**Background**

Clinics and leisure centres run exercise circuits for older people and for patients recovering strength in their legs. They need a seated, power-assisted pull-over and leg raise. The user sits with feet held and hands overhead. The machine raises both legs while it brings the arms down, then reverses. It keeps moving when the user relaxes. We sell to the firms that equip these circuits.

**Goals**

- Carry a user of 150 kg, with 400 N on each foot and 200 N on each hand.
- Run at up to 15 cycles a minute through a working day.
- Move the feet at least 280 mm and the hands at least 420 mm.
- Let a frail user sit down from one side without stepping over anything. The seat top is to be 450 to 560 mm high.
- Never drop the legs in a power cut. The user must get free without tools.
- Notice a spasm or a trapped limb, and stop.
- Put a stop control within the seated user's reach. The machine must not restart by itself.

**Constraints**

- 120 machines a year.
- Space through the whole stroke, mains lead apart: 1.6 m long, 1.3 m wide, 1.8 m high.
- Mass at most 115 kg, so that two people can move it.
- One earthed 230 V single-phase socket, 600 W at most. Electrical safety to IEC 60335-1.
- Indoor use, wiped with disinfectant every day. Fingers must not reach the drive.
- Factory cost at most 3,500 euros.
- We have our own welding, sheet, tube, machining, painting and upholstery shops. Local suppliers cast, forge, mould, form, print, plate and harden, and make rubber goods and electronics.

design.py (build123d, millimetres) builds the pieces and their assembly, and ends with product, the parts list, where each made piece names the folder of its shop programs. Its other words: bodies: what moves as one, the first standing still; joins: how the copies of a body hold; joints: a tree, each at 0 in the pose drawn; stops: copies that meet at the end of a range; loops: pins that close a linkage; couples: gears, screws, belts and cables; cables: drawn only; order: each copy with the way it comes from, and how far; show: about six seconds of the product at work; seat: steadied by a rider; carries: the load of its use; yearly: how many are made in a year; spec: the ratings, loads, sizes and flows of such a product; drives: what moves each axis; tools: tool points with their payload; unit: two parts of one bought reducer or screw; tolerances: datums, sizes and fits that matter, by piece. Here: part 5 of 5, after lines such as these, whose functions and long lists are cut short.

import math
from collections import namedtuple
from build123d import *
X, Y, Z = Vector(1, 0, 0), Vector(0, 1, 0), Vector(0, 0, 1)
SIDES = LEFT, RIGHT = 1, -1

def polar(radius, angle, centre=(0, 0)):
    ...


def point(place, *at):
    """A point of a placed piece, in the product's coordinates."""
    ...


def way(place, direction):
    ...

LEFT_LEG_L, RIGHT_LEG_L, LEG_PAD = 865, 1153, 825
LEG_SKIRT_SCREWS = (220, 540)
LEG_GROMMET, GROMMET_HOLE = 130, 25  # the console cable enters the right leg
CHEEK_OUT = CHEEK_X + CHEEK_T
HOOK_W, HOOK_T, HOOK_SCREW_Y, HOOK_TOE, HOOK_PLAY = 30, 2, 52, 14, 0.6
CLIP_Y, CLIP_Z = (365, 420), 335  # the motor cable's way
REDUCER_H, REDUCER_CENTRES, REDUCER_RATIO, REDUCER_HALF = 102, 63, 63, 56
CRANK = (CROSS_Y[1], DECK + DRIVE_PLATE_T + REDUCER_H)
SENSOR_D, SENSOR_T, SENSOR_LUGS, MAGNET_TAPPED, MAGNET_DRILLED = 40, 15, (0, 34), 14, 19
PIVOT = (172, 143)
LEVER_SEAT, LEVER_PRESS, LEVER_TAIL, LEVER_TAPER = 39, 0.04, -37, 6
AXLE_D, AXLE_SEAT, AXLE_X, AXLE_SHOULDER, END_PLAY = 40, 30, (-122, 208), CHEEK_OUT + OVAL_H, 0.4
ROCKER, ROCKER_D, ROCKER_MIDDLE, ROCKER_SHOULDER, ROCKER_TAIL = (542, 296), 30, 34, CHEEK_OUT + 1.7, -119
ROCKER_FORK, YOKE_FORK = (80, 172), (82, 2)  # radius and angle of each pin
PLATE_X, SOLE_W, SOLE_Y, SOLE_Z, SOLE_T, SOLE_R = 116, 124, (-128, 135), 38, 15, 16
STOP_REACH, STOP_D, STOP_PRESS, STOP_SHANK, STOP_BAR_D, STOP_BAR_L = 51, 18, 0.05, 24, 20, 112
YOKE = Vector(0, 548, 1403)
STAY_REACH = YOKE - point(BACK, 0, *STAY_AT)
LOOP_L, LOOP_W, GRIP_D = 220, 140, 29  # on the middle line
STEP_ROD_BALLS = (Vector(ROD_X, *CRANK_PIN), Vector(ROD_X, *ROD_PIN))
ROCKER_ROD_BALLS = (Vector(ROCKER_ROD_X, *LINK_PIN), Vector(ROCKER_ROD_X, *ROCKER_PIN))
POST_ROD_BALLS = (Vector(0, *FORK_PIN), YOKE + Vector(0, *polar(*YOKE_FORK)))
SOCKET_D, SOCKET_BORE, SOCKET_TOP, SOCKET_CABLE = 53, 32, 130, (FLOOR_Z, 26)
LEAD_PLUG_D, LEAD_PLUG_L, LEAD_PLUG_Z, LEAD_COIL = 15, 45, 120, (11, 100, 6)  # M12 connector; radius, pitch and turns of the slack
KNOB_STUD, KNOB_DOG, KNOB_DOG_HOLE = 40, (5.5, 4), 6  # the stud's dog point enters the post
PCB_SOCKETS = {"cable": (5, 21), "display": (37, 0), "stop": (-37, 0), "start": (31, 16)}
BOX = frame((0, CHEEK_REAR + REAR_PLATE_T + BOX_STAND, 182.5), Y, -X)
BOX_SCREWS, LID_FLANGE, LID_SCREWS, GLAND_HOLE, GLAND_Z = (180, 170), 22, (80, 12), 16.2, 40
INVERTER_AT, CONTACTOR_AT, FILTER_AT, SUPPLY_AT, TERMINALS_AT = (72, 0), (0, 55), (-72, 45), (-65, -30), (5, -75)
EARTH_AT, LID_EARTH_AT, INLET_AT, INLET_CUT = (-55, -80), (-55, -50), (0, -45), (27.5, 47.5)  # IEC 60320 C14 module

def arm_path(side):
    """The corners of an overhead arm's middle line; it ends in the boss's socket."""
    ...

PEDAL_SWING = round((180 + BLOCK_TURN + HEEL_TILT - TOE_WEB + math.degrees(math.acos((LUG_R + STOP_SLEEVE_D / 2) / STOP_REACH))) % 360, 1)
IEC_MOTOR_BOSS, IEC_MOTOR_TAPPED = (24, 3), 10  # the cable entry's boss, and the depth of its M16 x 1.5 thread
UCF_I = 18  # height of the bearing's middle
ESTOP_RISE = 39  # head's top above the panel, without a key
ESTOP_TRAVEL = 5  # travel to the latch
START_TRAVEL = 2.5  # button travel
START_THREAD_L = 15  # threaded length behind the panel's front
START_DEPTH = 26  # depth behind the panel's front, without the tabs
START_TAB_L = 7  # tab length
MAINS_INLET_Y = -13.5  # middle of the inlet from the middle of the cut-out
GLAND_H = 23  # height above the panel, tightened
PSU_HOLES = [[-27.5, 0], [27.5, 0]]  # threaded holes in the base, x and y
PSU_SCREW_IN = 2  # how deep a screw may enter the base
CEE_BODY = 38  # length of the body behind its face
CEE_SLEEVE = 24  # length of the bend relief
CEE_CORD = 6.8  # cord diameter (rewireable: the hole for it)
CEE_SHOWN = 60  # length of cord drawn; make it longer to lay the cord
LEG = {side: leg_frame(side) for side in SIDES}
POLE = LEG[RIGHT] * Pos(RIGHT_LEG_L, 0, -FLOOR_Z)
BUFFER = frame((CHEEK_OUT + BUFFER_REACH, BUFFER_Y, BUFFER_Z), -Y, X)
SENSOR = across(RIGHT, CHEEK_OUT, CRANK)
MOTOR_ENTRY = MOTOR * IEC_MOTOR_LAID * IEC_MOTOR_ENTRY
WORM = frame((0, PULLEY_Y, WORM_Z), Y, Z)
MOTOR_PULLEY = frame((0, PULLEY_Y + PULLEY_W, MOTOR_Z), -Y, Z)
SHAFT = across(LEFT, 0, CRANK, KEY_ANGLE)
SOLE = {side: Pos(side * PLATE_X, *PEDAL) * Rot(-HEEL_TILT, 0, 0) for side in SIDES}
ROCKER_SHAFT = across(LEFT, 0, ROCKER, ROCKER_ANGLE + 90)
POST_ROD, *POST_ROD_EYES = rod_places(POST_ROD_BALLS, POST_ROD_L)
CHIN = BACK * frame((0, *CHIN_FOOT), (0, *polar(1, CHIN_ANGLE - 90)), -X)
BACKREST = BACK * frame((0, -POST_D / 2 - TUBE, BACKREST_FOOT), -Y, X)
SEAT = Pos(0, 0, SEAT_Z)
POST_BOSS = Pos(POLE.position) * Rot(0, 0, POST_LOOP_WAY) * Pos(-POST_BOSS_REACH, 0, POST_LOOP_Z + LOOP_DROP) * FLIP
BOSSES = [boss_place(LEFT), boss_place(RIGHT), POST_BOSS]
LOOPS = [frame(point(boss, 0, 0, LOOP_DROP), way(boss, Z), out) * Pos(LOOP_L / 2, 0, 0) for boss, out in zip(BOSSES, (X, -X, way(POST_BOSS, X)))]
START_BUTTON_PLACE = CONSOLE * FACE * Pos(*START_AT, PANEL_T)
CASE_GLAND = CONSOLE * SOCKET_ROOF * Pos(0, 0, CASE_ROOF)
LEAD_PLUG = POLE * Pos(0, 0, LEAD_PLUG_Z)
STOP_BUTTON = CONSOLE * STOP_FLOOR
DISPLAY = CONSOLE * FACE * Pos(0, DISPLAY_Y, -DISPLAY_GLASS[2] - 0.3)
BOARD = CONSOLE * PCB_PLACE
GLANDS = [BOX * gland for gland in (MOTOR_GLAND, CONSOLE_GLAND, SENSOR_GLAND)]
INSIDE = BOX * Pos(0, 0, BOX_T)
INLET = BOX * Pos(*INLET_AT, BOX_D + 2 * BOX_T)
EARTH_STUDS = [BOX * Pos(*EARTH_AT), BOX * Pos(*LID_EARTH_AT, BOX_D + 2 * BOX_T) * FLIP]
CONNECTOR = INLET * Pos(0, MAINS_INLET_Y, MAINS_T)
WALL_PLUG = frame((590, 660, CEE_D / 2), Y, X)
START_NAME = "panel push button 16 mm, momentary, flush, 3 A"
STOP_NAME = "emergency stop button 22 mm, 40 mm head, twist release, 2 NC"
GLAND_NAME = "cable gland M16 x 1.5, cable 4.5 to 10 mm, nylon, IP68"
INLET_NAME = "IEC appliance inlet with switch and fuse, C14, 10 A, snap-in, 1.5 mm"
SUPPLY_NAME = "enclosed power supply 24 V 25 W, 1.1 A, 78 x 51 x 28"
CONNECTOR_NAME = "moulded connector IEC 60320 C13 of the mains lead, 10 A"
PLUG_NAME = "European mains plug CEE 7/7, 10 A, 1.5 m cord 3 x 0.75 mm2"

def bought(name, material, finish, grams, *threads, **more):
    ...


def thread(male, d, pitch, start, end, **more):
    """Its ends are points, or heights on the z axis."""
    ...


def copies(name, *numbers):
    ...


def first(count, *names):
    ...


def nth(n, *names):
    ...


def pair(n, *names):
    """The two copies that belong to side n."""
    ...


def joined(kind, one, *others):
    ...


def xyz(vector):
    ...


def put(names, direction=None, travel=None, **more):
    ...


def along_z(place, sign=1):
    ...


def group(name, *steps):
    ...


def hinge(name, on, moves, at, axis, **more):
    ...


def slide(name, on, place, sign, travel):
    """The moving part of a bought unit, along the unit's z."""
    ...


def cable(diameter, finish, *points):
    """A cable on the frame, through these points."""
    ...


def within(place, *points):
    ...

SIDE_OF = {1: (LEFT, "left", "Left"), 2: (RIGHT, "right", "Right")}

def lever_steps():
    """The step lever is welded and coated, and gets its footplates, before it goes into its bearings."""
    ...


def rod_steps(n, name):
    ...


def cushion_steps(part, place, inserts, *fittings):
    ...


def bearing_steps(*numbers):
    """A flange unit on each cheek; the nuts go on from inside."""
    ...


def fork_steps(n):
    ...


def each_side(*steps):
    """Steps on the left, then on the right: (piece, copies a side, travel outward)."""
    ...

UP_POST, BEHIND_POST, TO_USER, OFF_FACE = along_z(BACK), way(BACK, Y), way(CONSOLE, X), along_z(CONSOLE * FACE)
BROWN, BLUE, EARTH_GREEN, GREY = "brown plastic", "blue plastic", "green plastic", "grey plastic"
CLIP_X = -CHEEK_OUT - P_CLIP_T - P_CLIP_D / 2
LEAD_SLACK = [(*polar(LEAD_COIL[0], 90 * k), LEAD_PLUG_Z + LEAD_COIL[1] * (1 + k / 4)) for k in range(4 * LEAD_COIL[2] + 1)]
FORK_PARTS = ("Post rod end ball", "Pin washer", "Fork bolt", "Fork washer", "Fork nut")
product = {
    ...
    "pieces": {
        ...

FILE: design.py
        "Post knob": bought("fluted knob 28 with stud M8 x 44, dog point", "pa6 on a zinc steel stud", "#e3c414 plastic", 24, thread(True, 8, 1.25, 0, -KNOB_STUD)),
        "Grommet": bought("rubber grommet for a 25 mm hole, 25 x 19, 2 mm panel", "rubber", "black rubber", 2.99, flexible=True),
        "Cable clip": bought("nylon P-clip 8 mm, 10 wide, M4, black", "pa6", "black plastic", 0.75, flexible=True),
        "Box spacer": bought("aluminium round spacer M5 x 10, plain, outside 10", "aluminium", "plain aluminium", 1.52),
        "Strap washer": bought("large washer ISO 7093 M5 x 15", "zinc steel", "blackened steel", 1.2),
        "Supply washer": bought("large washer ISO 7093 M3 x 9", "zinc steel", "zinc steel", 0.35),
        "Cradle shim": bought("shim ring DIN 988 6 x 12 x 1, picked to fill the gap", "spring steel", "bright steel", 0.66),
        "Gland body": bought(GLAND_NAME, "pa6", "light grey", 3.3, thread(True, 16, 1.5, 1, -7)),
        "Gland seal": bought(GLAND_NAME, "rubber", "black", 1),
        "Gland dome nut": bought(GLAND_NAME, "pa6", "light grey", 2.1),
        "Gland locknut": bought(GLAND_NAME, "pa6", "light grey", 1.3, thread(False, 16, 1.5, -2, -7)),
        "Crank sensor": bought("contactless angle sensor, 360 degrees, 15-30 V, output 0-10 V, gap to 5 mm, with a 5 mm lead", "pa6", "black plastic", 35),
        "Sensor magnet, thread lock": bought("screw magnet M8 x 10 for an angle sensor, hexagon 13", "stainless steel 304", "stainless steel", 9, thread(True, 8, 1.25, 0, -10)),
        "Console lead plug": bought("moulded M12 plug of the console lead, 12 poles, 30 V 1.5 A", "pvc", "black plastic", 14, thread(True, 12, 1, 0, -8)),
        "Console lead socket": bought("moulded M12 socket of the console cable, 12 poles, 30 V 1.5 A", "pvc", "black plastic", 14, thread(False, 12, 1, 0, 10)),
        "Console lead sleeve": bought("foam tube 14 x 34, 30 long", "foam", "grey foam", 0.8),
        "Inverter": bought("frequency inverter 0.4 kW, 1 x 230 V in, 3 x 230 V 2.5 A out, with torque limit, load output and heat sink", "pc", "dark grey plastic", 800),
        "Contactor": bought("mini contactor 9 A, 3 poles and 1 NO auxiliary, coil 24 V DC 3 W with diode", "pa6", "grey plastic", 200),
        "Mains filter": bought("mains filter 250 V 6 A", "mild steel", "tin", 108),
        "Mains filter terminals": bought("mains filter 250 V 6 A", "pa6", "grey plastic", 12),
        "Terminal block": bought("terminal block, 12 poles, 1.5 mm2, 250 V 10 A", "pa6", "grey plastic", 30),
        "Power supply": bought(SUPPLY_NAME, "aluminium", "aluminium", 170, *[thread(False, 3, 0.5, (x, 0, 0), (x, 0, PSU_SCREW_IN)) for x, _ in PSU_HOLES]),
        "Power supply cover": bought(SUPPLY_NAME, "pc", "clear", 1),
        "Mains inlet": bought(INLET_NAME, "pa6", "black plastic", 27),
        "Mains switch": bought(INLET_NAME, "pc", "red plastic", 1.5),
        "Appliance connector": bought(CONNECTOR_NAME, "pvc", "black plastic", 22),
        "Appliance connector contacts": bought(CONNECTOR_NAME, "brass", "brass", 6),
        "Mains plug": bought(PLUG_NAME, "pvc", "black plastic", 133),
        "Mains plug contacts": bought(PLUG_NAME, "brass, nickel plated", "nickel", 7),
        "Touch display": bought("4.3 inch touch display module, serial, 5 V 250 mA", "glass", "black glass", 95),
        "Stop button body": bought(STOP_NAME, "pa6", "black plastic", 14, thread(True, 22, 1.5, -13, -0.5)),
        "Stop button head": bought(STOP_NAME, "pa6", "red plastic", 14),
        "Stop button nut": bought(STOP_NAME, "pa6", "grey plastic", 4, thread(False, 22, 1.5, -8, -2)),
        "Stop button contacts": bought(STOP_NAME, "pa6", "grey plastic", 28),
        "Start button body": bought(START_NAME, "stainless steel 304", "stainless steel", 13.7, thread(True, 16, 1, 0, -START_THREAD_L)),
        "Start button head": bought(START_NAME, "stainless steel 304", "stainless steel", 2.3),
        "Start button nut": bought(START_NAME, "nickel brass", "nickel", 2.4, thread(False, 16, 1, -2, -5)),
        **{name: {"bought": size} for size, names in {
            "ISO4017 M6x16": ["Cradle bolt, thread lock"], "ISO4017 M6x20": ["Motor bolt"], "ISO4017 M10x25": ["Reducer bolt, thread lock", "Post bolt, thread lock"],
            "ISO4017 M14x40": ["Flange unit bolt"], "ISO4762 M10x50": ["Rocker clamp screw, thread lock"], "ISO4762 M5x20": ["Box screw"],
            "ISO4762 M8x40": ["Crank clamp screw, thread lock"], "ISO4762 M8x16": ["Seat screw", "Backrest screw, thread lock"],
            "ISO7380 M4x8": ["Clip screw", "Sensor screw", "Head cover screw"], "ISO7380 M5x12": ["Strap screw"], "ISO7380 M8x25": ["Block screw, thread lock"],
            "ISO7380 M10x60": ["Loop screw, thread lock"], "ISO7045 M3x4": ["Supply screw"],
            "ISO4026 M5x6": ["Pulley set screw, thread lock"],
            "TAPPING 4.2x9.5": ["Leg cap screw", "Skirt screw", "Lid screw", "Unit screw", "Case screw", "Floor guard screw", "Front guard screw", "Notch guard screw", "Cover screw"],
            "TAPPING 4.2x19": ["Bell screw"], "TAPPING 4.2x13": ["Panel screw"],
            "TAPPING 2.9x9.5": ["Board screw", "Display screw"], "ISO10511 M4": ["Earth nut"],
            "ISO7040 M6": ["Motor nut"], "ISO7040 M8": ["Buffer nut"], "ISO7040 M10": ["Bellcrank nut", "Fork nut"], "ISO7040 M14": ["Flange unit nut"],
            "ISO4035 M12": ["Jam nut", "Post rod nut"], "CLINCH M6": ["Clinch nut"], "STUD M4x12": ["Earth stud"],
            "ISO7089 M4": ["Earth washer", "Cover spacer"], "ISO7089 M6": ["Cradle washer"], "ISO7089 M8": ["Cushion washer"],
            "ISO7089 M10": ["Fork washer", "Post washer"], "ISO7089 M12": ["Pin washer"],
        }.items() for name in names},
    },
    "bodies": {
        "frame": ["Rear foot-1"],
        "motor": ["Motor shaft-1", "Motor pulley-1", "Pulley set screw, thread lock-2"],
        "worm": ["Reducer worm-1", "Worm pulley-1", "Pulley set screw, thread lock-1"],
        "crank": first(1, "Crankshaft", "Reducer wheel", "Wheel key", "Crank key", "Circlip", "Sensor magnet, thread lock", "Crank spacer", "Crank",
                       "Crank clamp screw, thread lock", "Rod spacer", "Pin bolt, thread lock", "Rod end ball"),
        **{f"{name} rod": [f"{name.title()} rod-1"] + nth(n, "Rod end", "Jam nut", "Left-hand rod end", "Left-hand jam nut") for n, name in enumerate(("step", "rocker"), 1)},
        "lever": first(1, "Left lever", "Lever axle", "Lever circlip", "Lever hub", "Hub cap", "Bellcrank", "Lever plug", "Pedal axle", "Pedal collar", "Pedal shim",
                       "Block key", "Stop block", "Block screw, thread lock", "Left-hand rod end ball")
        + first(2, "Flange unit inner ring", "Bellcrank bolt", "Bellcrank nut", "Stop bar", "Stop sleeve", "Pedal spacer", "Heel stop", "Heel stop pin")
        + first(4, "Bellcrank spacer") + nth(2, "Circlip", "Rod end ball"),
        **{f"{name} footplate": nth(n, "Footplate", "Long strap", "Short strap") + pair(n, "Pedal bush", "Strap washer", "Strap screw") for n, (_, name, _) in SIDE_OF.items()},
        "rocker": first(1, "Rocker shaft", "Rocker key", "Rocker arm", "Rocker clamp screw, thread lock", *FORK_PARTS) + first(2, "Rocker fork")
        + pair(2, "Flange unit inner ring") + nth(2, "Rod spacer", "Pin bolt, thread lock", "Left-hand rod end ball") + ["Pin washer-3"],
        "post rod": ["Post rod-1"] + first(2, "Post rod end", "Post rod nut"),
        "yoke": first(1, "Crossbar", "Left arm", "Right arm") + nth(2, *FORK_PARTS)
        + first(2, "Yoke fork", "Crossbar plug", "Crossbar screw, thread lock", "Arm boss", "Hand loop", "Hand loop end", "Loop bush", "Loop grip", "Loop screw, thread lock"),
        "stop button": ["Stop button head-1"],
        "start button": ["Start button head-1"],
    },
    "joins": [
        # MIG welds. The square plugs' ribs are drawn as they lie in their tubes
        *[join for leg_copy in first(1, "Left leg", "Right leg") for join in joined("weld", leg_copy, *first(1, "Rear foot", "Front cross member", "Rear cross member"))],
        *[join for n in SIDE_OF for join in joined("weld", f"Cheek-{n}", *first(2, "Seat bar"), *first(
            1, "Front cross member", "Rear cross member", "Drive plate", "Post deck", "Rear plate", "Axle tube"))],
        *[join for n in SIDE_OF for join in joined("weld", f"Cover frame-{n}", *first(2, "Seat bar"), *first(1, "Front cross member", "Rear cross member"))],
        *joined("weld", "Buffer tab-1", "Cheek-1", "Seat bar-1"),
        *joined("weld", "Post socket-1", "Right leg-1", "Post disc-1"),
        *joined("weld", "Back post-1", "Post flange-1", "Post apron-1", *first(2, "Backrest bracket", "Head plate")),
        *joined("weld", "Chin plate-1", *first(2, "Head plate")),
        *joined("weld", "Yoke stay-1", *first(2, "Head plate", "End housing")),
        *joined("weld", "Crossbar-1", *first(2, "Crossbar plug", "Yoke fork"), *first(1, "Left arm", "Right arm")),
        *joined("weld", "Rocker shaft-1", *first(2, "Rocker fork")),
        *joined("weld", "Post stub-1", "Console post-1", "Arm boss-3"),
        *[join for n in (1, 2, 3) for join in (*joined("weld", f"Hand loop-{n}", f"Loop bush-{n}", f"Hand loop end-{n}"), [f"Loop grip-{n}", f"Hand loop-{n}", "overmould"])],
        *joined("weld", "Lever axle-1", "Bellcrank-1", "Lever hub-1"),
        *joined("press", "Lever hub-1", "Left lever-1", "Hub cap-1"),
        *joined("weld", "Left lever-1", "Lever hub-1", "Pedal axle-1"),
        ["Lever plug-1", "Left lever-1", "press"],
        *joined("press", "Stop block-1", *first(2, "Stop bar")),
        ["Crank-1", "Crankshaft-1", "clamp"],
        ["Rocker arm-1", "Rocker shaft-1", "clamp"],
        ["Circlip-1", "Crankshaft-1", "snap"],
        ["Circlip-2", "Pedal axle-1", "snap"],
        ["Lever circlip-1", "Lever axle-1", "snap"],
        *[join for n, (_, _, title) in SIDE_OF.items() for join in (
            [f"Arm boss-{n}", f"{title} arm-1", "weld"], [f"Stop sleeve-{n}", f"Stop bar-{n}", "press"], *joined("press", f"Heel stop pin-{n}", f"Heel stop-{n}", "Pedal axle-1"),
            *joined("press", f"Footplate-{n}", *pair(n, "Pedal bush")), *joined("press", f"Backrest bracket-{n}", *pair(n, "Bracket plug")),
            *joined("press", f"End housing-{n}", f"Yoke bush-{n}", f"Housing plug-{n}"), [f"Square plug-{n}", "Rear foot-1", "press"])],
        *[[f"Rivet nut-{n}", tube, "crimp"] for n, tube in enumerate(first(1, "Rear foot", "Rear foot", "Left leg", "Right leg"), 1)],
        *joined("press", "Motor cradle-1", *first(4, "Clinch nut")),
        ["Earth stud-1", "Electrical tray-1", "press"],
        ["Earth stud-2", "Electrical lid-1", "press"],
        ["Mains inlet-1", "Electrical lid-1", "snap"],
        ["Appliance connector contacts-1", "Mains inlet-1", "press"],
        ["Grommet-1", "Right leg-1", "snap"],
        *joined("press", "Console lead sleeve-1", "Console lead plug-1", "Console post-1"),
        *joined("glue", "Rear cover-1", *first(2, "Cover web")),  # solvent cement
        *[[f"Cover spacer-{n}", f"Cover frame-{n}", "glue"] for n in SIDE_OF],
        *[join for part in ("Seat", "Backrest") for join in joined("glue", f"{part} board-1", f"{part} foam-1", f"{part} vinyl-1")],
    ],
    "joints": [
        hinge("crank", "frame", "crank", (0, *CRANK), X),
        hinge("worm", "frame", "worm", WORM.position, Y),
        hinge("motor", "frame", "motor", MOTOR_PULLEY.position, Y),
        hinge("lever", "frame", "lever", (0, *PIVOT), X, range=[-13.75, 16.25]),
        hinge("rocker", "frame", "rocker", (0, *ROCKER), X, range=[-31.3, 40.4]),
        hinge("yoke", "frame", "yoke", YOKE, X, range=[-37.4, 32.7]),
        # The rods' ball ends work in one plane
        hinge("step rod", "crank", "step rod", STEP_ROD_BALLS[0], X),
        hinge("rocker rod", "lever", "rocker rod", ROCKER_ROD_BALLS[0], X),
        hinge("post rod", "rocker", "post rod", POST_ROD_BALLS[0], X),
        *[hinge(f"{name} footplate", "lever", f"{name} footplate", SOLE[side].position, X, range=[0, PEDAL_SWING]) for side, name, _ in SIDE_OF.values()],
        {"name": "stop button", "type": "slide", "on": "frame", "moves": "stop button", "at": xyz(point(STOP_BUTTON, 0, 0, ESTOP_RISE)), "axis": [0, 0, -1], "range": [0, ESTOP_TRAVEL]},
        slide("start button", "frame", START_BUTTON_PLACE, -1, START_TRAVEL),
    ],
    "loops": [
        {"between": ["step rod", "lever"], "at": xyz(STEP_ROD_BALLS[1]), "axis": [1, 0, 0]},
        {"between": ["rocker rod", "rocker"], "at": xyz(ROCKER_ROD_BALLS[1]), "axis": [1, 0, 0]},
        {"between": ["post rod", "yoke"], "at": xyz(POST_ROD_BALLS[1]), "axis": [1, 0, 0]},
    ],
    "couples": [
        {"follows": "worm", "drive": "crank", "ratio": REDUCER_RATIO, "between": ["Reducer worm-1", "Reducer wheel-1"], "unit": True},
        {"follows": "motor", "drive": "worm", "between": ["Motor pulley-1", "Worm pulley-1"], "belt": "Belt-1"},
    ],
    "stops": [
        {"joint": f"{name} footplate", "at": swing, "between": nth(n, "Footplate", stop)}
        for n, (_, name, _) in SIDE_OF.items() for swing, stop in ((0, "Heel stop"), (PEDAL_SWING, "Stop sleeve"))
    ],
    # 2.58 N m x 2 x 63 x 0.46 efficiency up to 11 turns a minute (50 Hz); at the top speed of 15 (69 Hz) 108 N m last. The inverter's torque limit is the peak.
    # For a moment in each turn both footplates at their rated loads ask 138 N m, and both loops 105; the arms' weight helps to lift the legs.
    "drives": [{"joint": "crank", "by": ["Motor housing-1", "Motor shaft-1"], "rated": 149, "peak": 170, "speed": 90}],
    "tools": [
        *[{"on": f"Footplate-{n}", "at": xyz(point(SOLE[side], 0, 0, SOLE_Z)), "payload_kg": 40} for n, (side, _, _) in SIDE_OF.items()],
        *[{"on": f"Hand loop end-{n}", "at": xyz(point(LOOPS[n - 1], LOOP_L / 2, 0, 0)), "payload_kg": 20} for n in SIDE_OF],
    ],
    # Supply rails, none of them shown:
    #   230 V AC, 3 A: mains lead, inlet with its fuse (T 4 A) and two-pole switch; from there the contactor and the power supply.
    #   3 x 230 V, 2.5 A (3.7 A peak): contactor, filter, inverter, motor in delta (1.9 A), by the screened 4 x 1 mm2 motor cable.
    #   24 V DC, 1.1 A: power supply, terminal block; to the console board, the crank sensor and the contactor's coil.
    #   5 V DC, 0.5 A: converter on the console board; to its controller, buzzer and the touch display.
    # Stop button: its first contact lies in the coil's 24 V, so the contactor cuts the inverter; its second is an input of the board.
    # The contactor holds itself by its auxiliary contact, across the start button: after a stop or a power cut only that button pulls it in again.
    # The board switches the coil's return, so it can drop the contactor if the crank turns unasked, but can never pull it in.
    # The 12-core console cable takes run, reverse and speed (0 to 4.3 V) to the inverter, and brings back its alarm, its load and the crank's angle (0 to 10 V each).
    # A shorter stroke is set at the display: the crank then rocks to and fro through part of a turn. It stops at mid stroke, for getting on and off.
    # The board compares the load at each angle with the last stroke's; at a rise set for the user (a spasm, a trapped limb) it stops and backs off.
    # The worm locks itself, so there is no brake; after a stop, the display's two jog keys run the crank slowly either way to free the user.
    # Earth: inlet, the tray's stud; from there the lid's stud, supply, inverter, motor and frame; the filter by its can.
    "cables": [
        cable(CEE_CORD, "black rubber", *within(CONNECTOR, (0, 0, 15), (0, 0, 50), (0, 0, 70)), (-10, 860, 60), (-40, 960, 3.5), (-50, 1090, 3.5), (-35, 1174, 3.5), (19, 1249, 3.5),
              (101, 1304, 3.5), (190, 1324, 3.5), (290, 1312, 3.5), (400, 1240, 3.5), (510, 1050, 3.5), (575, 890, 8),
              *within(WALL_PLUG, (0, 0, 150), (0, 0, CEE_BODY + CEE_SLEEVE + CEE_SHOWN))),
        *[cable(2.5, colour, *within(INLET, (7 * k, MAINS_INLET_Y - 2, -31), (7 * k, -11, -42), (4 * k, 6, -42), (4 * k, 10.5, -31))) for colour, k in ((BROWN, 1), (BLUE, -1))],
        cable(7.5, GREY, *within(BOX, (90, -58, 70), (90, -64, 70), (94, -81, 63), (103, -88, 48), (111, -81, 33), (115, -64, 26), (115, 0, 32), (114, 56, 40), (106, 73, 40), (97, 86, 40)), *within(GLANDS[0], (0, 0, -8), (0, 0, 26)),
              (-95, 622, 360), (-92, 585, 383), (-90, ROCKER[0], 384), (-87, 490, 360), (CLIP_X, CLIP_Y[1] + 25, CLIP_Z), *[(CLIP_X, y, CLIP_Z) for y in (CLIP_Y[1], CLIP_Y[0], CLIP_Y[0] - 30)],
              (-98, 298, 342), (-105, 270, 348), (-97, 249, 351), *within(MOTOR_ENTRY, (0, 0, 26), (0, 0, 16), (0, 0, -IEC_MOTOR_TAPPED))),
        # The console cable has a loop of slack on the floor guard, and its lead a coil in the post, so that the post lifts out until the plug is in reach
        cable(7, GREY, *within(INSIDE, (TERMINALS_AT[0] + 26.4, TERMINALS_AT[1] - 5.5, 16), (34, -82, 40), (62, -80, 48)), *within(GLANDS[1], (0, 0, -9), (0, 0, 24)),
              (-78, 660, 29), (-35, 690, 26), (5, 655, 26), (-25, 610, 26), (-90, 598, 29),
              *within(LEG[RIGHT], (LEG_GROMMET, 65, -6), (LEG_GROMMET, 30, 0), (LEG_GROMMET + 4, 14, 0), (LEG_GROMMET + 34, -6, 6), (LEG_SKIRT_SCREWS[0], 0, 9), (LEG_PAD, 0, 9),
                      (RIGHT_LEG_L - 60, 0, 4)), *within(POLE, (-22, 0, SOCKET_CABLE[0] + 2), (-5, 0, SOCKET_CABLE[0] + 14)), *within(LEAD_PLUG, (0, 0, -LEAD_PLUG_L), (0, 0, 5 - LEAD_PLUG_L))),
        cable(7, GREY, *within(LEAD_PLUG, (0, 0, LEAD_PLUG_L - 5), (0, 0, LEAD_PLUG_L + 10)), *within(POLE, *LEAD_SLACK), *within(CASE_GLAND, (0, 0, -50), (0, 0, -9), (0, 0, GLAND_H + 2), (-8, 3, 48)),
              point(BOARD, *PCB_SOCKETS["cable"], 10)),
        cable(5, "black rubber", *within(SENSOR, (SENSOR_D / 2 - 2, 0, SENSOR_T / 2), (SENSOR_D / 2 + 15, 0, SENSOR_T / 2)), (-120, 545, 215), (-165, 595, 255),
              *within(GLANDS[2], (0, 0, 26), (0, 0, -9)), *within(INSIDE, (60, 84, 40), (31, 60, 50), (30, -30, 50), (TERMINALS_AT[0] + 16.8, TERMINALS_AT[1] + 5.5, 40), (TERMINALS_AT[0] + 16.8, TERMINALS_AT[1] + 5.5, 16))),
        *[cable(2.5, colour, *within(INLET, (4 * k, 17.5, -31), (4 * k, 17.5, -45)), *within(INSIDE, (-8.5 - 8.5 * k, 10, 84), (-8.5 - 8.5 * k, CONTACTOR_AT[1] - 20, 70), (-8.5 - 8.5 * k, CONTACTOR_AT[1] - 20, 50)))
          for colour, k in ((BROWN, 1), (BLUE, -1))],
        *[cable(2.5, colour, *within(INSIDE, (FILTER_AT[0] + 24 * k, FILTER_AT[1] + 32, 18), (FILTER_AT[0] + 24 * k, FILTER_AT[1] + 45, 35), (-30, 86 + 3 * k, 72 - 4 * k), (-8.5 - 8.5 * k, CONTACTOR_AT[1] + 20, 72), (-8.5 - 8.5 * k, CONTACTOR_AT[1] + 20, 50)))
          for colour, k in ((BROWN, 1), (BLUE, -1))],
        *[cable(2.5, colour, *within(INSIDE, (FILTER_AT[0] + 24 * k, FILTER_AT[1] - 32, 18), (FILTER_AT[0] + 24 * k, 2, 30), (FILTER_AT[0] + 24 * k, -2, 55), (18, -45, 72 + 4 * k), (38, -78, 76 + 4 * k), (56 + 4 * k, -76, 76 + 4 * k), (56 + 4 * k, -57, 76 + 4 * k)))
          for colour, k in ((BROWN, 1), (BLUE, -1))],
        *[cable(2.5, colour, *within(INLET, (4 * k, 17.5, -31), (4 * k, 17.5, -45)), *within(INSIDE, (-14 + 3 * k, -36, 45), (-14 + 3 * k, -45 + 3.8 * k, 17), (-29, -45 + 3.8 * k, 16)))
          for colour, k in ((BROWN, 1), (BLUE, -1))],

        cable(2.5, EARTH_GREEN, *within(INLET, (0, -11.5, -31), (0, -11.5, -45)), *within(INSIDE, (-40, -76, 45), (*EARTH_AT, 22), (*EARTH_AT, 9))),
        cable(2.5, EARTH_GREEN, *within(INSIDE, (*EARTH_AT, 9), (-45, -85, 26), (0, -96, 60), (68, -84, 84), (68, -57, 84))),
        cable(2.5, EARTH_GREEN, *within(INSIDE, (*EARTH_AT, 9), (-42, -68, 22), (-8, -55, 24), (-14, -33.5, 17), (-29, -33.5, 16))),
        cable(2.5, EARTH_GREEN, *within(INSIDE, (*EARTH_AT, 9), (-70, -83, 16), (-BOX_SCREWS[0] / 2, -BOX_SCREWS[1] / 2, 5))),
        cable(2.5, EARTH_GREEN, *within(INSIDE, (*EARTH_AT, 9), (-72, -84, 35), (-95, -70, 65), (-70, -54, 95)), point(EARTH_STUDS[1], 0, 0, 10.5)),
        cable(4, "black rubber", *within(INSIDE, (-29, -22, 16), (-10, -22, 18), (-4, -50, 36), (TERMINALS_AT[0] - 16.8, TERMINALS_AT[1] + 5.5, 32), (TERMINALS_AT[0] - 16.8, TERMINALS_AT[1] + 5.5, 16))),
        cable(4, "black rubber", *within(INSIDE, (17, CONTACTOR_AT[1] - 20, 50), (17, CONTACTOR_AT[1] - 22, 66), (12, -20, 60), (TERMINALS_AT[0] - 2.4, TERMINALS_AT[1] + 5.5, 36), (TERMINALS_AT[0] - 2.4, TERMINALS_AT[1] + 5.5, 16))),
        cable(4, GREY, *within(INSIDE, (76, -57, 62), (74, -74, 62), (45, -92, 58), (TERMINALS_AT[0] + 2.4, TERMINALS_AT[1] - 5.5, 36), (TERMINALS_AT[0] + 2.4, TERMINALS_AT[1] - 5.5, 16))),
        cable(4, GREY, *[point(BOARD, *PCB_SOCKETS["display"], z) for z in (10, 24)], *within(DISPLAY, (50, 0, -24), (50, 0, -7))),
        cable(4, GREY, *[point(BOARD, *PCB_SOCKETS["stop"], z) for z in (10, 22)], *within(STOP_BUTTON, (5, -38, -45), (5, -18, -39))),
        cable(4, GREY, *[point(BOARD, *PCB_SOCKETS["start"], z) for z in (10, 22)], *within(START_BUTTON_PLACE, (-4, 14, -46), (-2, 0, -START_DEPTH - START_TAB_L + 1))),
    ],
    "order": [
        # The frame is welded in a jig, then coated.
        put("Rear foot-1"), put("Left leg-1", -Y, 50), put("Right leg-1", -Y, 50), put("Front cross member-1", Z, 50), put("Rear cross member-1", Z, 50),
        put("Drive plate-1", Z, 20), *each_side(("Cheek", 1, 30)), put("Axle tube-1", -Y, 130), put("Post deck-1", UP_POST, 20),
        put("Rear plate-1", Y, 30), put(first(2, "Seat bar"), Z, 40), put("Buffer tab-1", X, 30),
        *each_side(("Cover frame", 1, 30)), put("Post socket-1", way(POLE, X), 40), put("Post disc-1", -Z, 20),
        put(first(4, "Rivet nut"), -Z, 20), *[put(nth(n, "Foot stud", "Rubber foot"), -Z, 30) for n in range(1, 5)],
        put(["Levelling stud-1", "Levelling base-1"], -Z, 30), *each_side(("Square plug", 1, 20)),
        put("Leg cap-1", way(LEG[LEFT], X), 100), put("Leg cap screw-1", way(LEG[LEFT], -Y), 15), put("Grommet-1", way(LEG[RIGHT], Y), 10),
        put(first(1, "Buffer stud", "Buffer"), along_z(BUFFER, -1), 25), put("Buffer nut-1", along_z(BUFFER), 18),
        put(first(2, "Cable clip"), -X, 15), put(first(2, "Clip screw"), -X, 15),
        *bearing_steps(1, 2),
        # Reducer
        put(first(1, "Reducer case", "Reducer wheel", "Reducer worm"), Y, 260), put(first(4, "Reducer bolt, thread lock"), -Z, 30),
        group("worm pulley", put("Worm pulley-1"), put("Pulley set screw, thread lock-1", X, 10)), put("@worm pulley", path=[[0, -40, 0], [0, 0, 380]]),
        # Rocker
        group("rocker", put("Rocker shaft-1"), *each_side(("Rocker fork", 1, 140))), put("@rocker", X, 320), *bearing_steps(3, 4),
        # Back post, and the rod that goes down it from above
        group("back post", put("Back post-1"), put("Post flange-1", -UP_POST, 20), put(["Post apron-1", *first(2, "Backrest bracket")], -BEHIND_POST, 20),
              *each_side(("Head plate", 1, 15)), put("Chin plate-1", along_z(CHIN, -1), 20), put("Yoke stay-1", UP_POST, 30), put(first(2, "End housing"), STAY_REACH, 15),
              put("Yoke bush-1", -X, 20), put("Yoke bush-2", X, 20), put(copies("Bracket plug", 1, 3), X, 20), put(copies("Bracket plug", 2, 4), -X, 20)),
        put("@back post", UP_POST, 30), put(first(4, "Post washer"), UP_POST, 15), put(first(4, "Post bolt, thread lock"), UP_POST, 35),
        group("post rod", put("Post rod-1"), *[step for n, eye in enumerate(POST_ROD_EYES, 1) for step in (
            put(f"Post rod nut-{n}", along_z(eye), 10), put(nth(n, "Post rod end", "Post rod end ball"), along_z(eye), 30))]),
        put("@post rod", along_z(POST_ROD), 1150), *fork_steps(1),
        # Motor and crank
        group("motor", put("Motor cradle-1"), put(copies("Clinch nut", 1, 2), -X, 10), put(copies("Clinch nut", 3, 4), X, 10),
              put(first(1, "Motor housing", "Motor cowl", "Motor shaft"), Z, 30), put(first(4, "Motor bolt"), -Z, 25), put(first(4, "Motor nut"), Z, 8.2),
              put("Motor pulley-1", Y, 35), put("Pulley set screw, thread lock-2", -X, 10), put(nth(5, "Gland body", "Gland seal", "Gland dome nut"), along_z(MOTOR_ENTRY), 15)),
        put("@motor", Z, 230), put("Belt-1", in_place="wound"),
        put(first(4, "Cradle shim"), Z, 200), *each_side(("Cradle washer", 2, 10), ("Cradle bolt, thread lock", 2, 20)),
        group("crankshaft", put("Crankshaft-1"), put("Wheel key-1", way(SHAFT, X), 10), put("Sensor magnet, thread lock-1", -X, 15)),
        put("@crankshaft", X, 270), put("Circlip-1", -X, 140), put("Crank sensor-1", path=[[-30, 0, 0], [0, 250, 0]]), put(first(2, "Sensor screw"), -X, 15),
        put("Crank spacer-1", X, 150), put("Crank key-1", path=[xyz(way(SHAFT, X) * 10), [30, 0, 0], [0, 250, 0]]),
        group("crank", put("Crank-1"), put("Crank clamp screw, thread lock-1", way(SHAFT, X), 45)), put("@crank", path=[[30, 0, 0], [0, 250, 0]]),
        # Lever and rods
        *lever_steps(), put("@lever", X, 330), put("Lever circlip-1", -X, 15),
        rod_steps(1, "Step rod-1"), rod_steps(2, "Rocker rod-1"), put("@rod 1", path=[[0, 0, -20], [0, 380, 0]]),
        group("rocker arm", put("Rocker arm-1"), put("Rocker clamp screw, thread lock-1", way(ROCKER_SHAFT, X), 55)),
        put("Rocker key-1", way(ROCKER_SHAFT, X), 20), put("@rocker arm", X, 80), put("@rod 2", path=[[10, 0, 0], [0, 0, -15], [0, 400, 0]]),
        put(first(2, "Rod spacer"), Y, 150), put("Bellcrank spacer-1", Z, 120), put("Bellcrank spacer-2", Z, 120), put("Pin washer-3", X, 40),
        put(first(2, "Pin bolt, thread lock"), X, 50), put(first(2, "Bellcrank bolt"), X, 50),
        *[put(name, path=[[-off, 0, 0], [0, 0, 200]]) for n in (1, 2) for name, off in ((f"Bellcrank spacer-{n + 2}", 17), (f"Bellcrank nut-{n}", 14))],
        # Electrics
        group("electrical box", put("Electrical tray-1"), put("Earth stud-1", -Y, 15), put("Earth washer-1", Y, 15), put("Earth nut-1", Y, 15),
              *[step for n, place in enumerate(GLANDS, 1) for step in (
                  put(nth(n, "Gland body", "Gland seal", "Gland dome nut"), along_z(place), 15), put(f"Gland locknut-{n}", along_z(place, -1), 10))],
              put(first(1, "Power supply", "Power supply cover"), Y, 135), put(first(2, "Supply washer"), -Y, 10), put(first(2, "Supply screw"), -Y, 10),
              put(first(1, "Inverter", "Contactor", "Mains filter", "Mains filter terminals", "Terminal block"), Y, 135), put(first(8, "Unit screw"), Y, 135)),
        put(first(4, "Box spacer"), Y, 25), put("@electrical box", path=[[0, 60, 0], [0, 0, 30], [0, 200, 0]]), put(first(4, "Box screw"), Y, 135),
        group("lid", put("Electrical lid-1"), put("Earth stud-2", Y, 15), put("Earth washer-2", -Y, 15), put("Earth nut-2", -Y, 15),
              put(first(1, "Mains inlet", "Mains switch"), Y, 40)), put("@lid", Y, 40),
        put(copies("Lid screw", 1, 2), -X, 15), put(copies("Lid screw", 3, 4), X, 15),
        *[group(f"loop {n}", put(f"Hand loop-{n}"), put(f"Hand loop end-{n}", way(loop, X), 20), put(f"Loop bush-{n}", along_z(loop), 35), put(f"Loop grip-{n}", in_place="poured"))
          for n, loop in enumerate(LOOPS, 1)],
        group("panel", put("Console panel-1"), put("Touch display-1", -OFF_FACE, 15), put(first(4, "Display screw"), -OFF_FACE, 12),
              put(first(1, "Start button body", "Start button head"), OFF_FACE, 40), put("Start button nut-1", -OFF_FACE, 35)),
        group("case", put("Console case-1"), put("Console board-1", TO_USER, 100), put(first(4, "Board screw"), TO_USER, 90),
              put(nth(4, "Gland body", "Gland seal", "Gland dome nut"), path=[xyz(along_z(CASE_GLAND, 12)), xyz(TO_USER * 70)]), put("Gland locknut-4", along_z(CASE_GLAND, -1), 50),
              put(first(1, "Stop button body", "Stop button head"), along_z(STOP_BUTTON), 50), put("Stop button nut-1", path=[xyz(along_z(STOP_BUTTON, -14)), xyz(TO_USER * 70)]),
              put("Stop button contacts-1", path=[xyz(along_z(STOP_BUTTON, -5)), xyz(TO_USER * 70)])),
        group("console post", put("Console post-1"), put("Post stub-1", way(POST_BOSS, -X), 20), put("Arm boss-3", way(POST_BOSS, -X), 15),
              put("@loop 3", Z, 180), put("Loop screw, thread lock-3", -Z, 65),
              put("@case", Z, 55), put(first(2, "Case screw"), TO_USER, 30), put("@panel", TO_USER, 60), put(first(4, "Panel screw"), -TO_USER, 110)),
        put("Console lead socket-1", Z, 70), put("Console lead plug-1", Z, 30), put("Console lead sleeve-1", Z, 50),
        put("@console post", Z, 115), put("Left bell-1", way(POLE, Y), 70), put("Right bell-1", way(POLE, -Y), 70),
        put(first(4, "Bell screw"), -Z, 25), put("Post knob-1", way(POLE, X), 50),
        # Guards, covers, cushions and yoke. The electrics and the crank lie behind the skirts and the rear cover; for the belt and rods, the seat and the front cover come off too.
        group("front guard", put("Front guard-1"), put("Notch guard-1", Z, 20), put(first(2, "Notch guard screw"), -Z, 15)),
        put("@front guard", path=[[0, -15, 0], [0, 0, -110]]), put(first(3, "Front guard screw"), -Y, 15),
        *each_side(("Cover spacer", 1, 10)), put("Front cover-1", Z, 330),
        cushion_steps("Seat", SEAT, (1, 2, 3, 4), put(first(2, "Seat hook"), -Z, 10), put(first(2, "Cushion washer"), -Z, 10), put(first(2, "Seat screw"), -Z, 20)),
        put("@seat", path=[[0, -HOOK_TOE - 2, 0], [0, 0, 120]]),
        put(copies("Cushion washer", 3, 4), -Z, 340), put(copies("Seat screw", 3, 4), -Z, 340), put("Floor guard-1", -Z, 20), put(first(6, "Floor guard screw"), -Z, 15),
        group("rear cover", put("Rear cover-1"), put(first(2, "Cover web"), -Y, 10)), put("@rear cover", Y, 360), *each_side(("Cover screw", 6, 15)),
        put("Left skirt-1", X, 200), put("Right skirt-1", -X, 200), *[put(pair(n, "Skirt screw"), way(LEG[side], side * Y), 15) for n, (side, _, _) in SIDE_OF.items()],
        cushion_steps("Backrest", BACKREST, (5, 6, 7, 8)), put("@backrest", -BEHIND_POST, 120),
        put(copies("Cushion washer", 5, 6, 7, 8), BEHIND_POST, 45), put(first(4, "Backrest screw, thread lock"), BEHIND_POST, 60),
        group("yoke", put("Crossbar-1"), *each_side(("Crossbar plug", 1, 25)), put(first(2, "Yoke fork"), (0, *polar(1, YOKE_FORK[1])), 30),
              *[step for n, (side, _, title) in SIDE_OF.items() for step in (
                  put(f"{title} arm-1", arm_path(side)[1] - arm_path(side)[0], 60), put(f"Arm boss-{n}", way(BOSSES[n - 1], -X), 15))]),
        put("@yoke", Z, 130), *each_side(("Crossbar screw, thread lock", 1, 65), ("Housing plug", 1, 10)),
        *fork_steps(2), put("Head cover-1", UP_POST, 200), *each_side(("Head cover screw", 1, 25)),
        *[step for n in SIDE_OF for step in (put(f"@loop {n}", along_z(LOOPS[n - 1], -1), 20), put(f"Loop screw, thread lock-{n}", along_z(LOOPS[n - 1]), 65))],
        put(first(1, "Appliance connector", "Appliance connector contacts"), Y, 45), put(first(1, "Mains plug", "Mains plug contacts"), Z, 30),
    ],
    "show": [
        {"move": {"crank": turn, "left footplate": tilt, "right footplate": tilt}, "seconds": 1, "steady": True}
        for turn, tilt in ((90, 30), (180, 15), (270, 0), (360, 15), (450, 30), (540, 15))
    ],
    "carries": [
        {"on": ["Seat board-1"], "newtons": 1500},
        *[{"on": [f"Footplate-{n}"], "newtons": 400, "way": xyz(along_z(SOLE[side], -1))} for n, (side, _, _) in SIDE_OF.items()],  # square to the sole
        *[{"on": [name], "newtons": 200} for name in first(2, "Hand loop")],
    ],
    "tolerances": {
        "Stop bar": {"features": [{"at": [0, 0, -STOP_SHANK / 2], "d": STOP_D + STOP_PRESS, "size": "js7"}]},
        "Left lever": {"features": [{"at": [0, 0, 0], "d": LEVER_SEAT + LEVER_PRESS, "size": "js6"}]},
        "Lever axle": {"features": [{"at": [0, 0, CHEEK_OUT + UCF_I], "d": AXLE_SEAT, "size": "h7"}]},
        "Rocker shaft": {"features": [{"at": [0, 0, side * (CHEEK_OUT + UCF_I)], "d": ROCKER_D, "size": "h7"} for side in SIDES]},
    },
    "seat": "Seat vinyl-1",
    "spec": {"size": [1250, 1140, 1470], "grams": 90000, "volts": 230, "watts": 600},
}
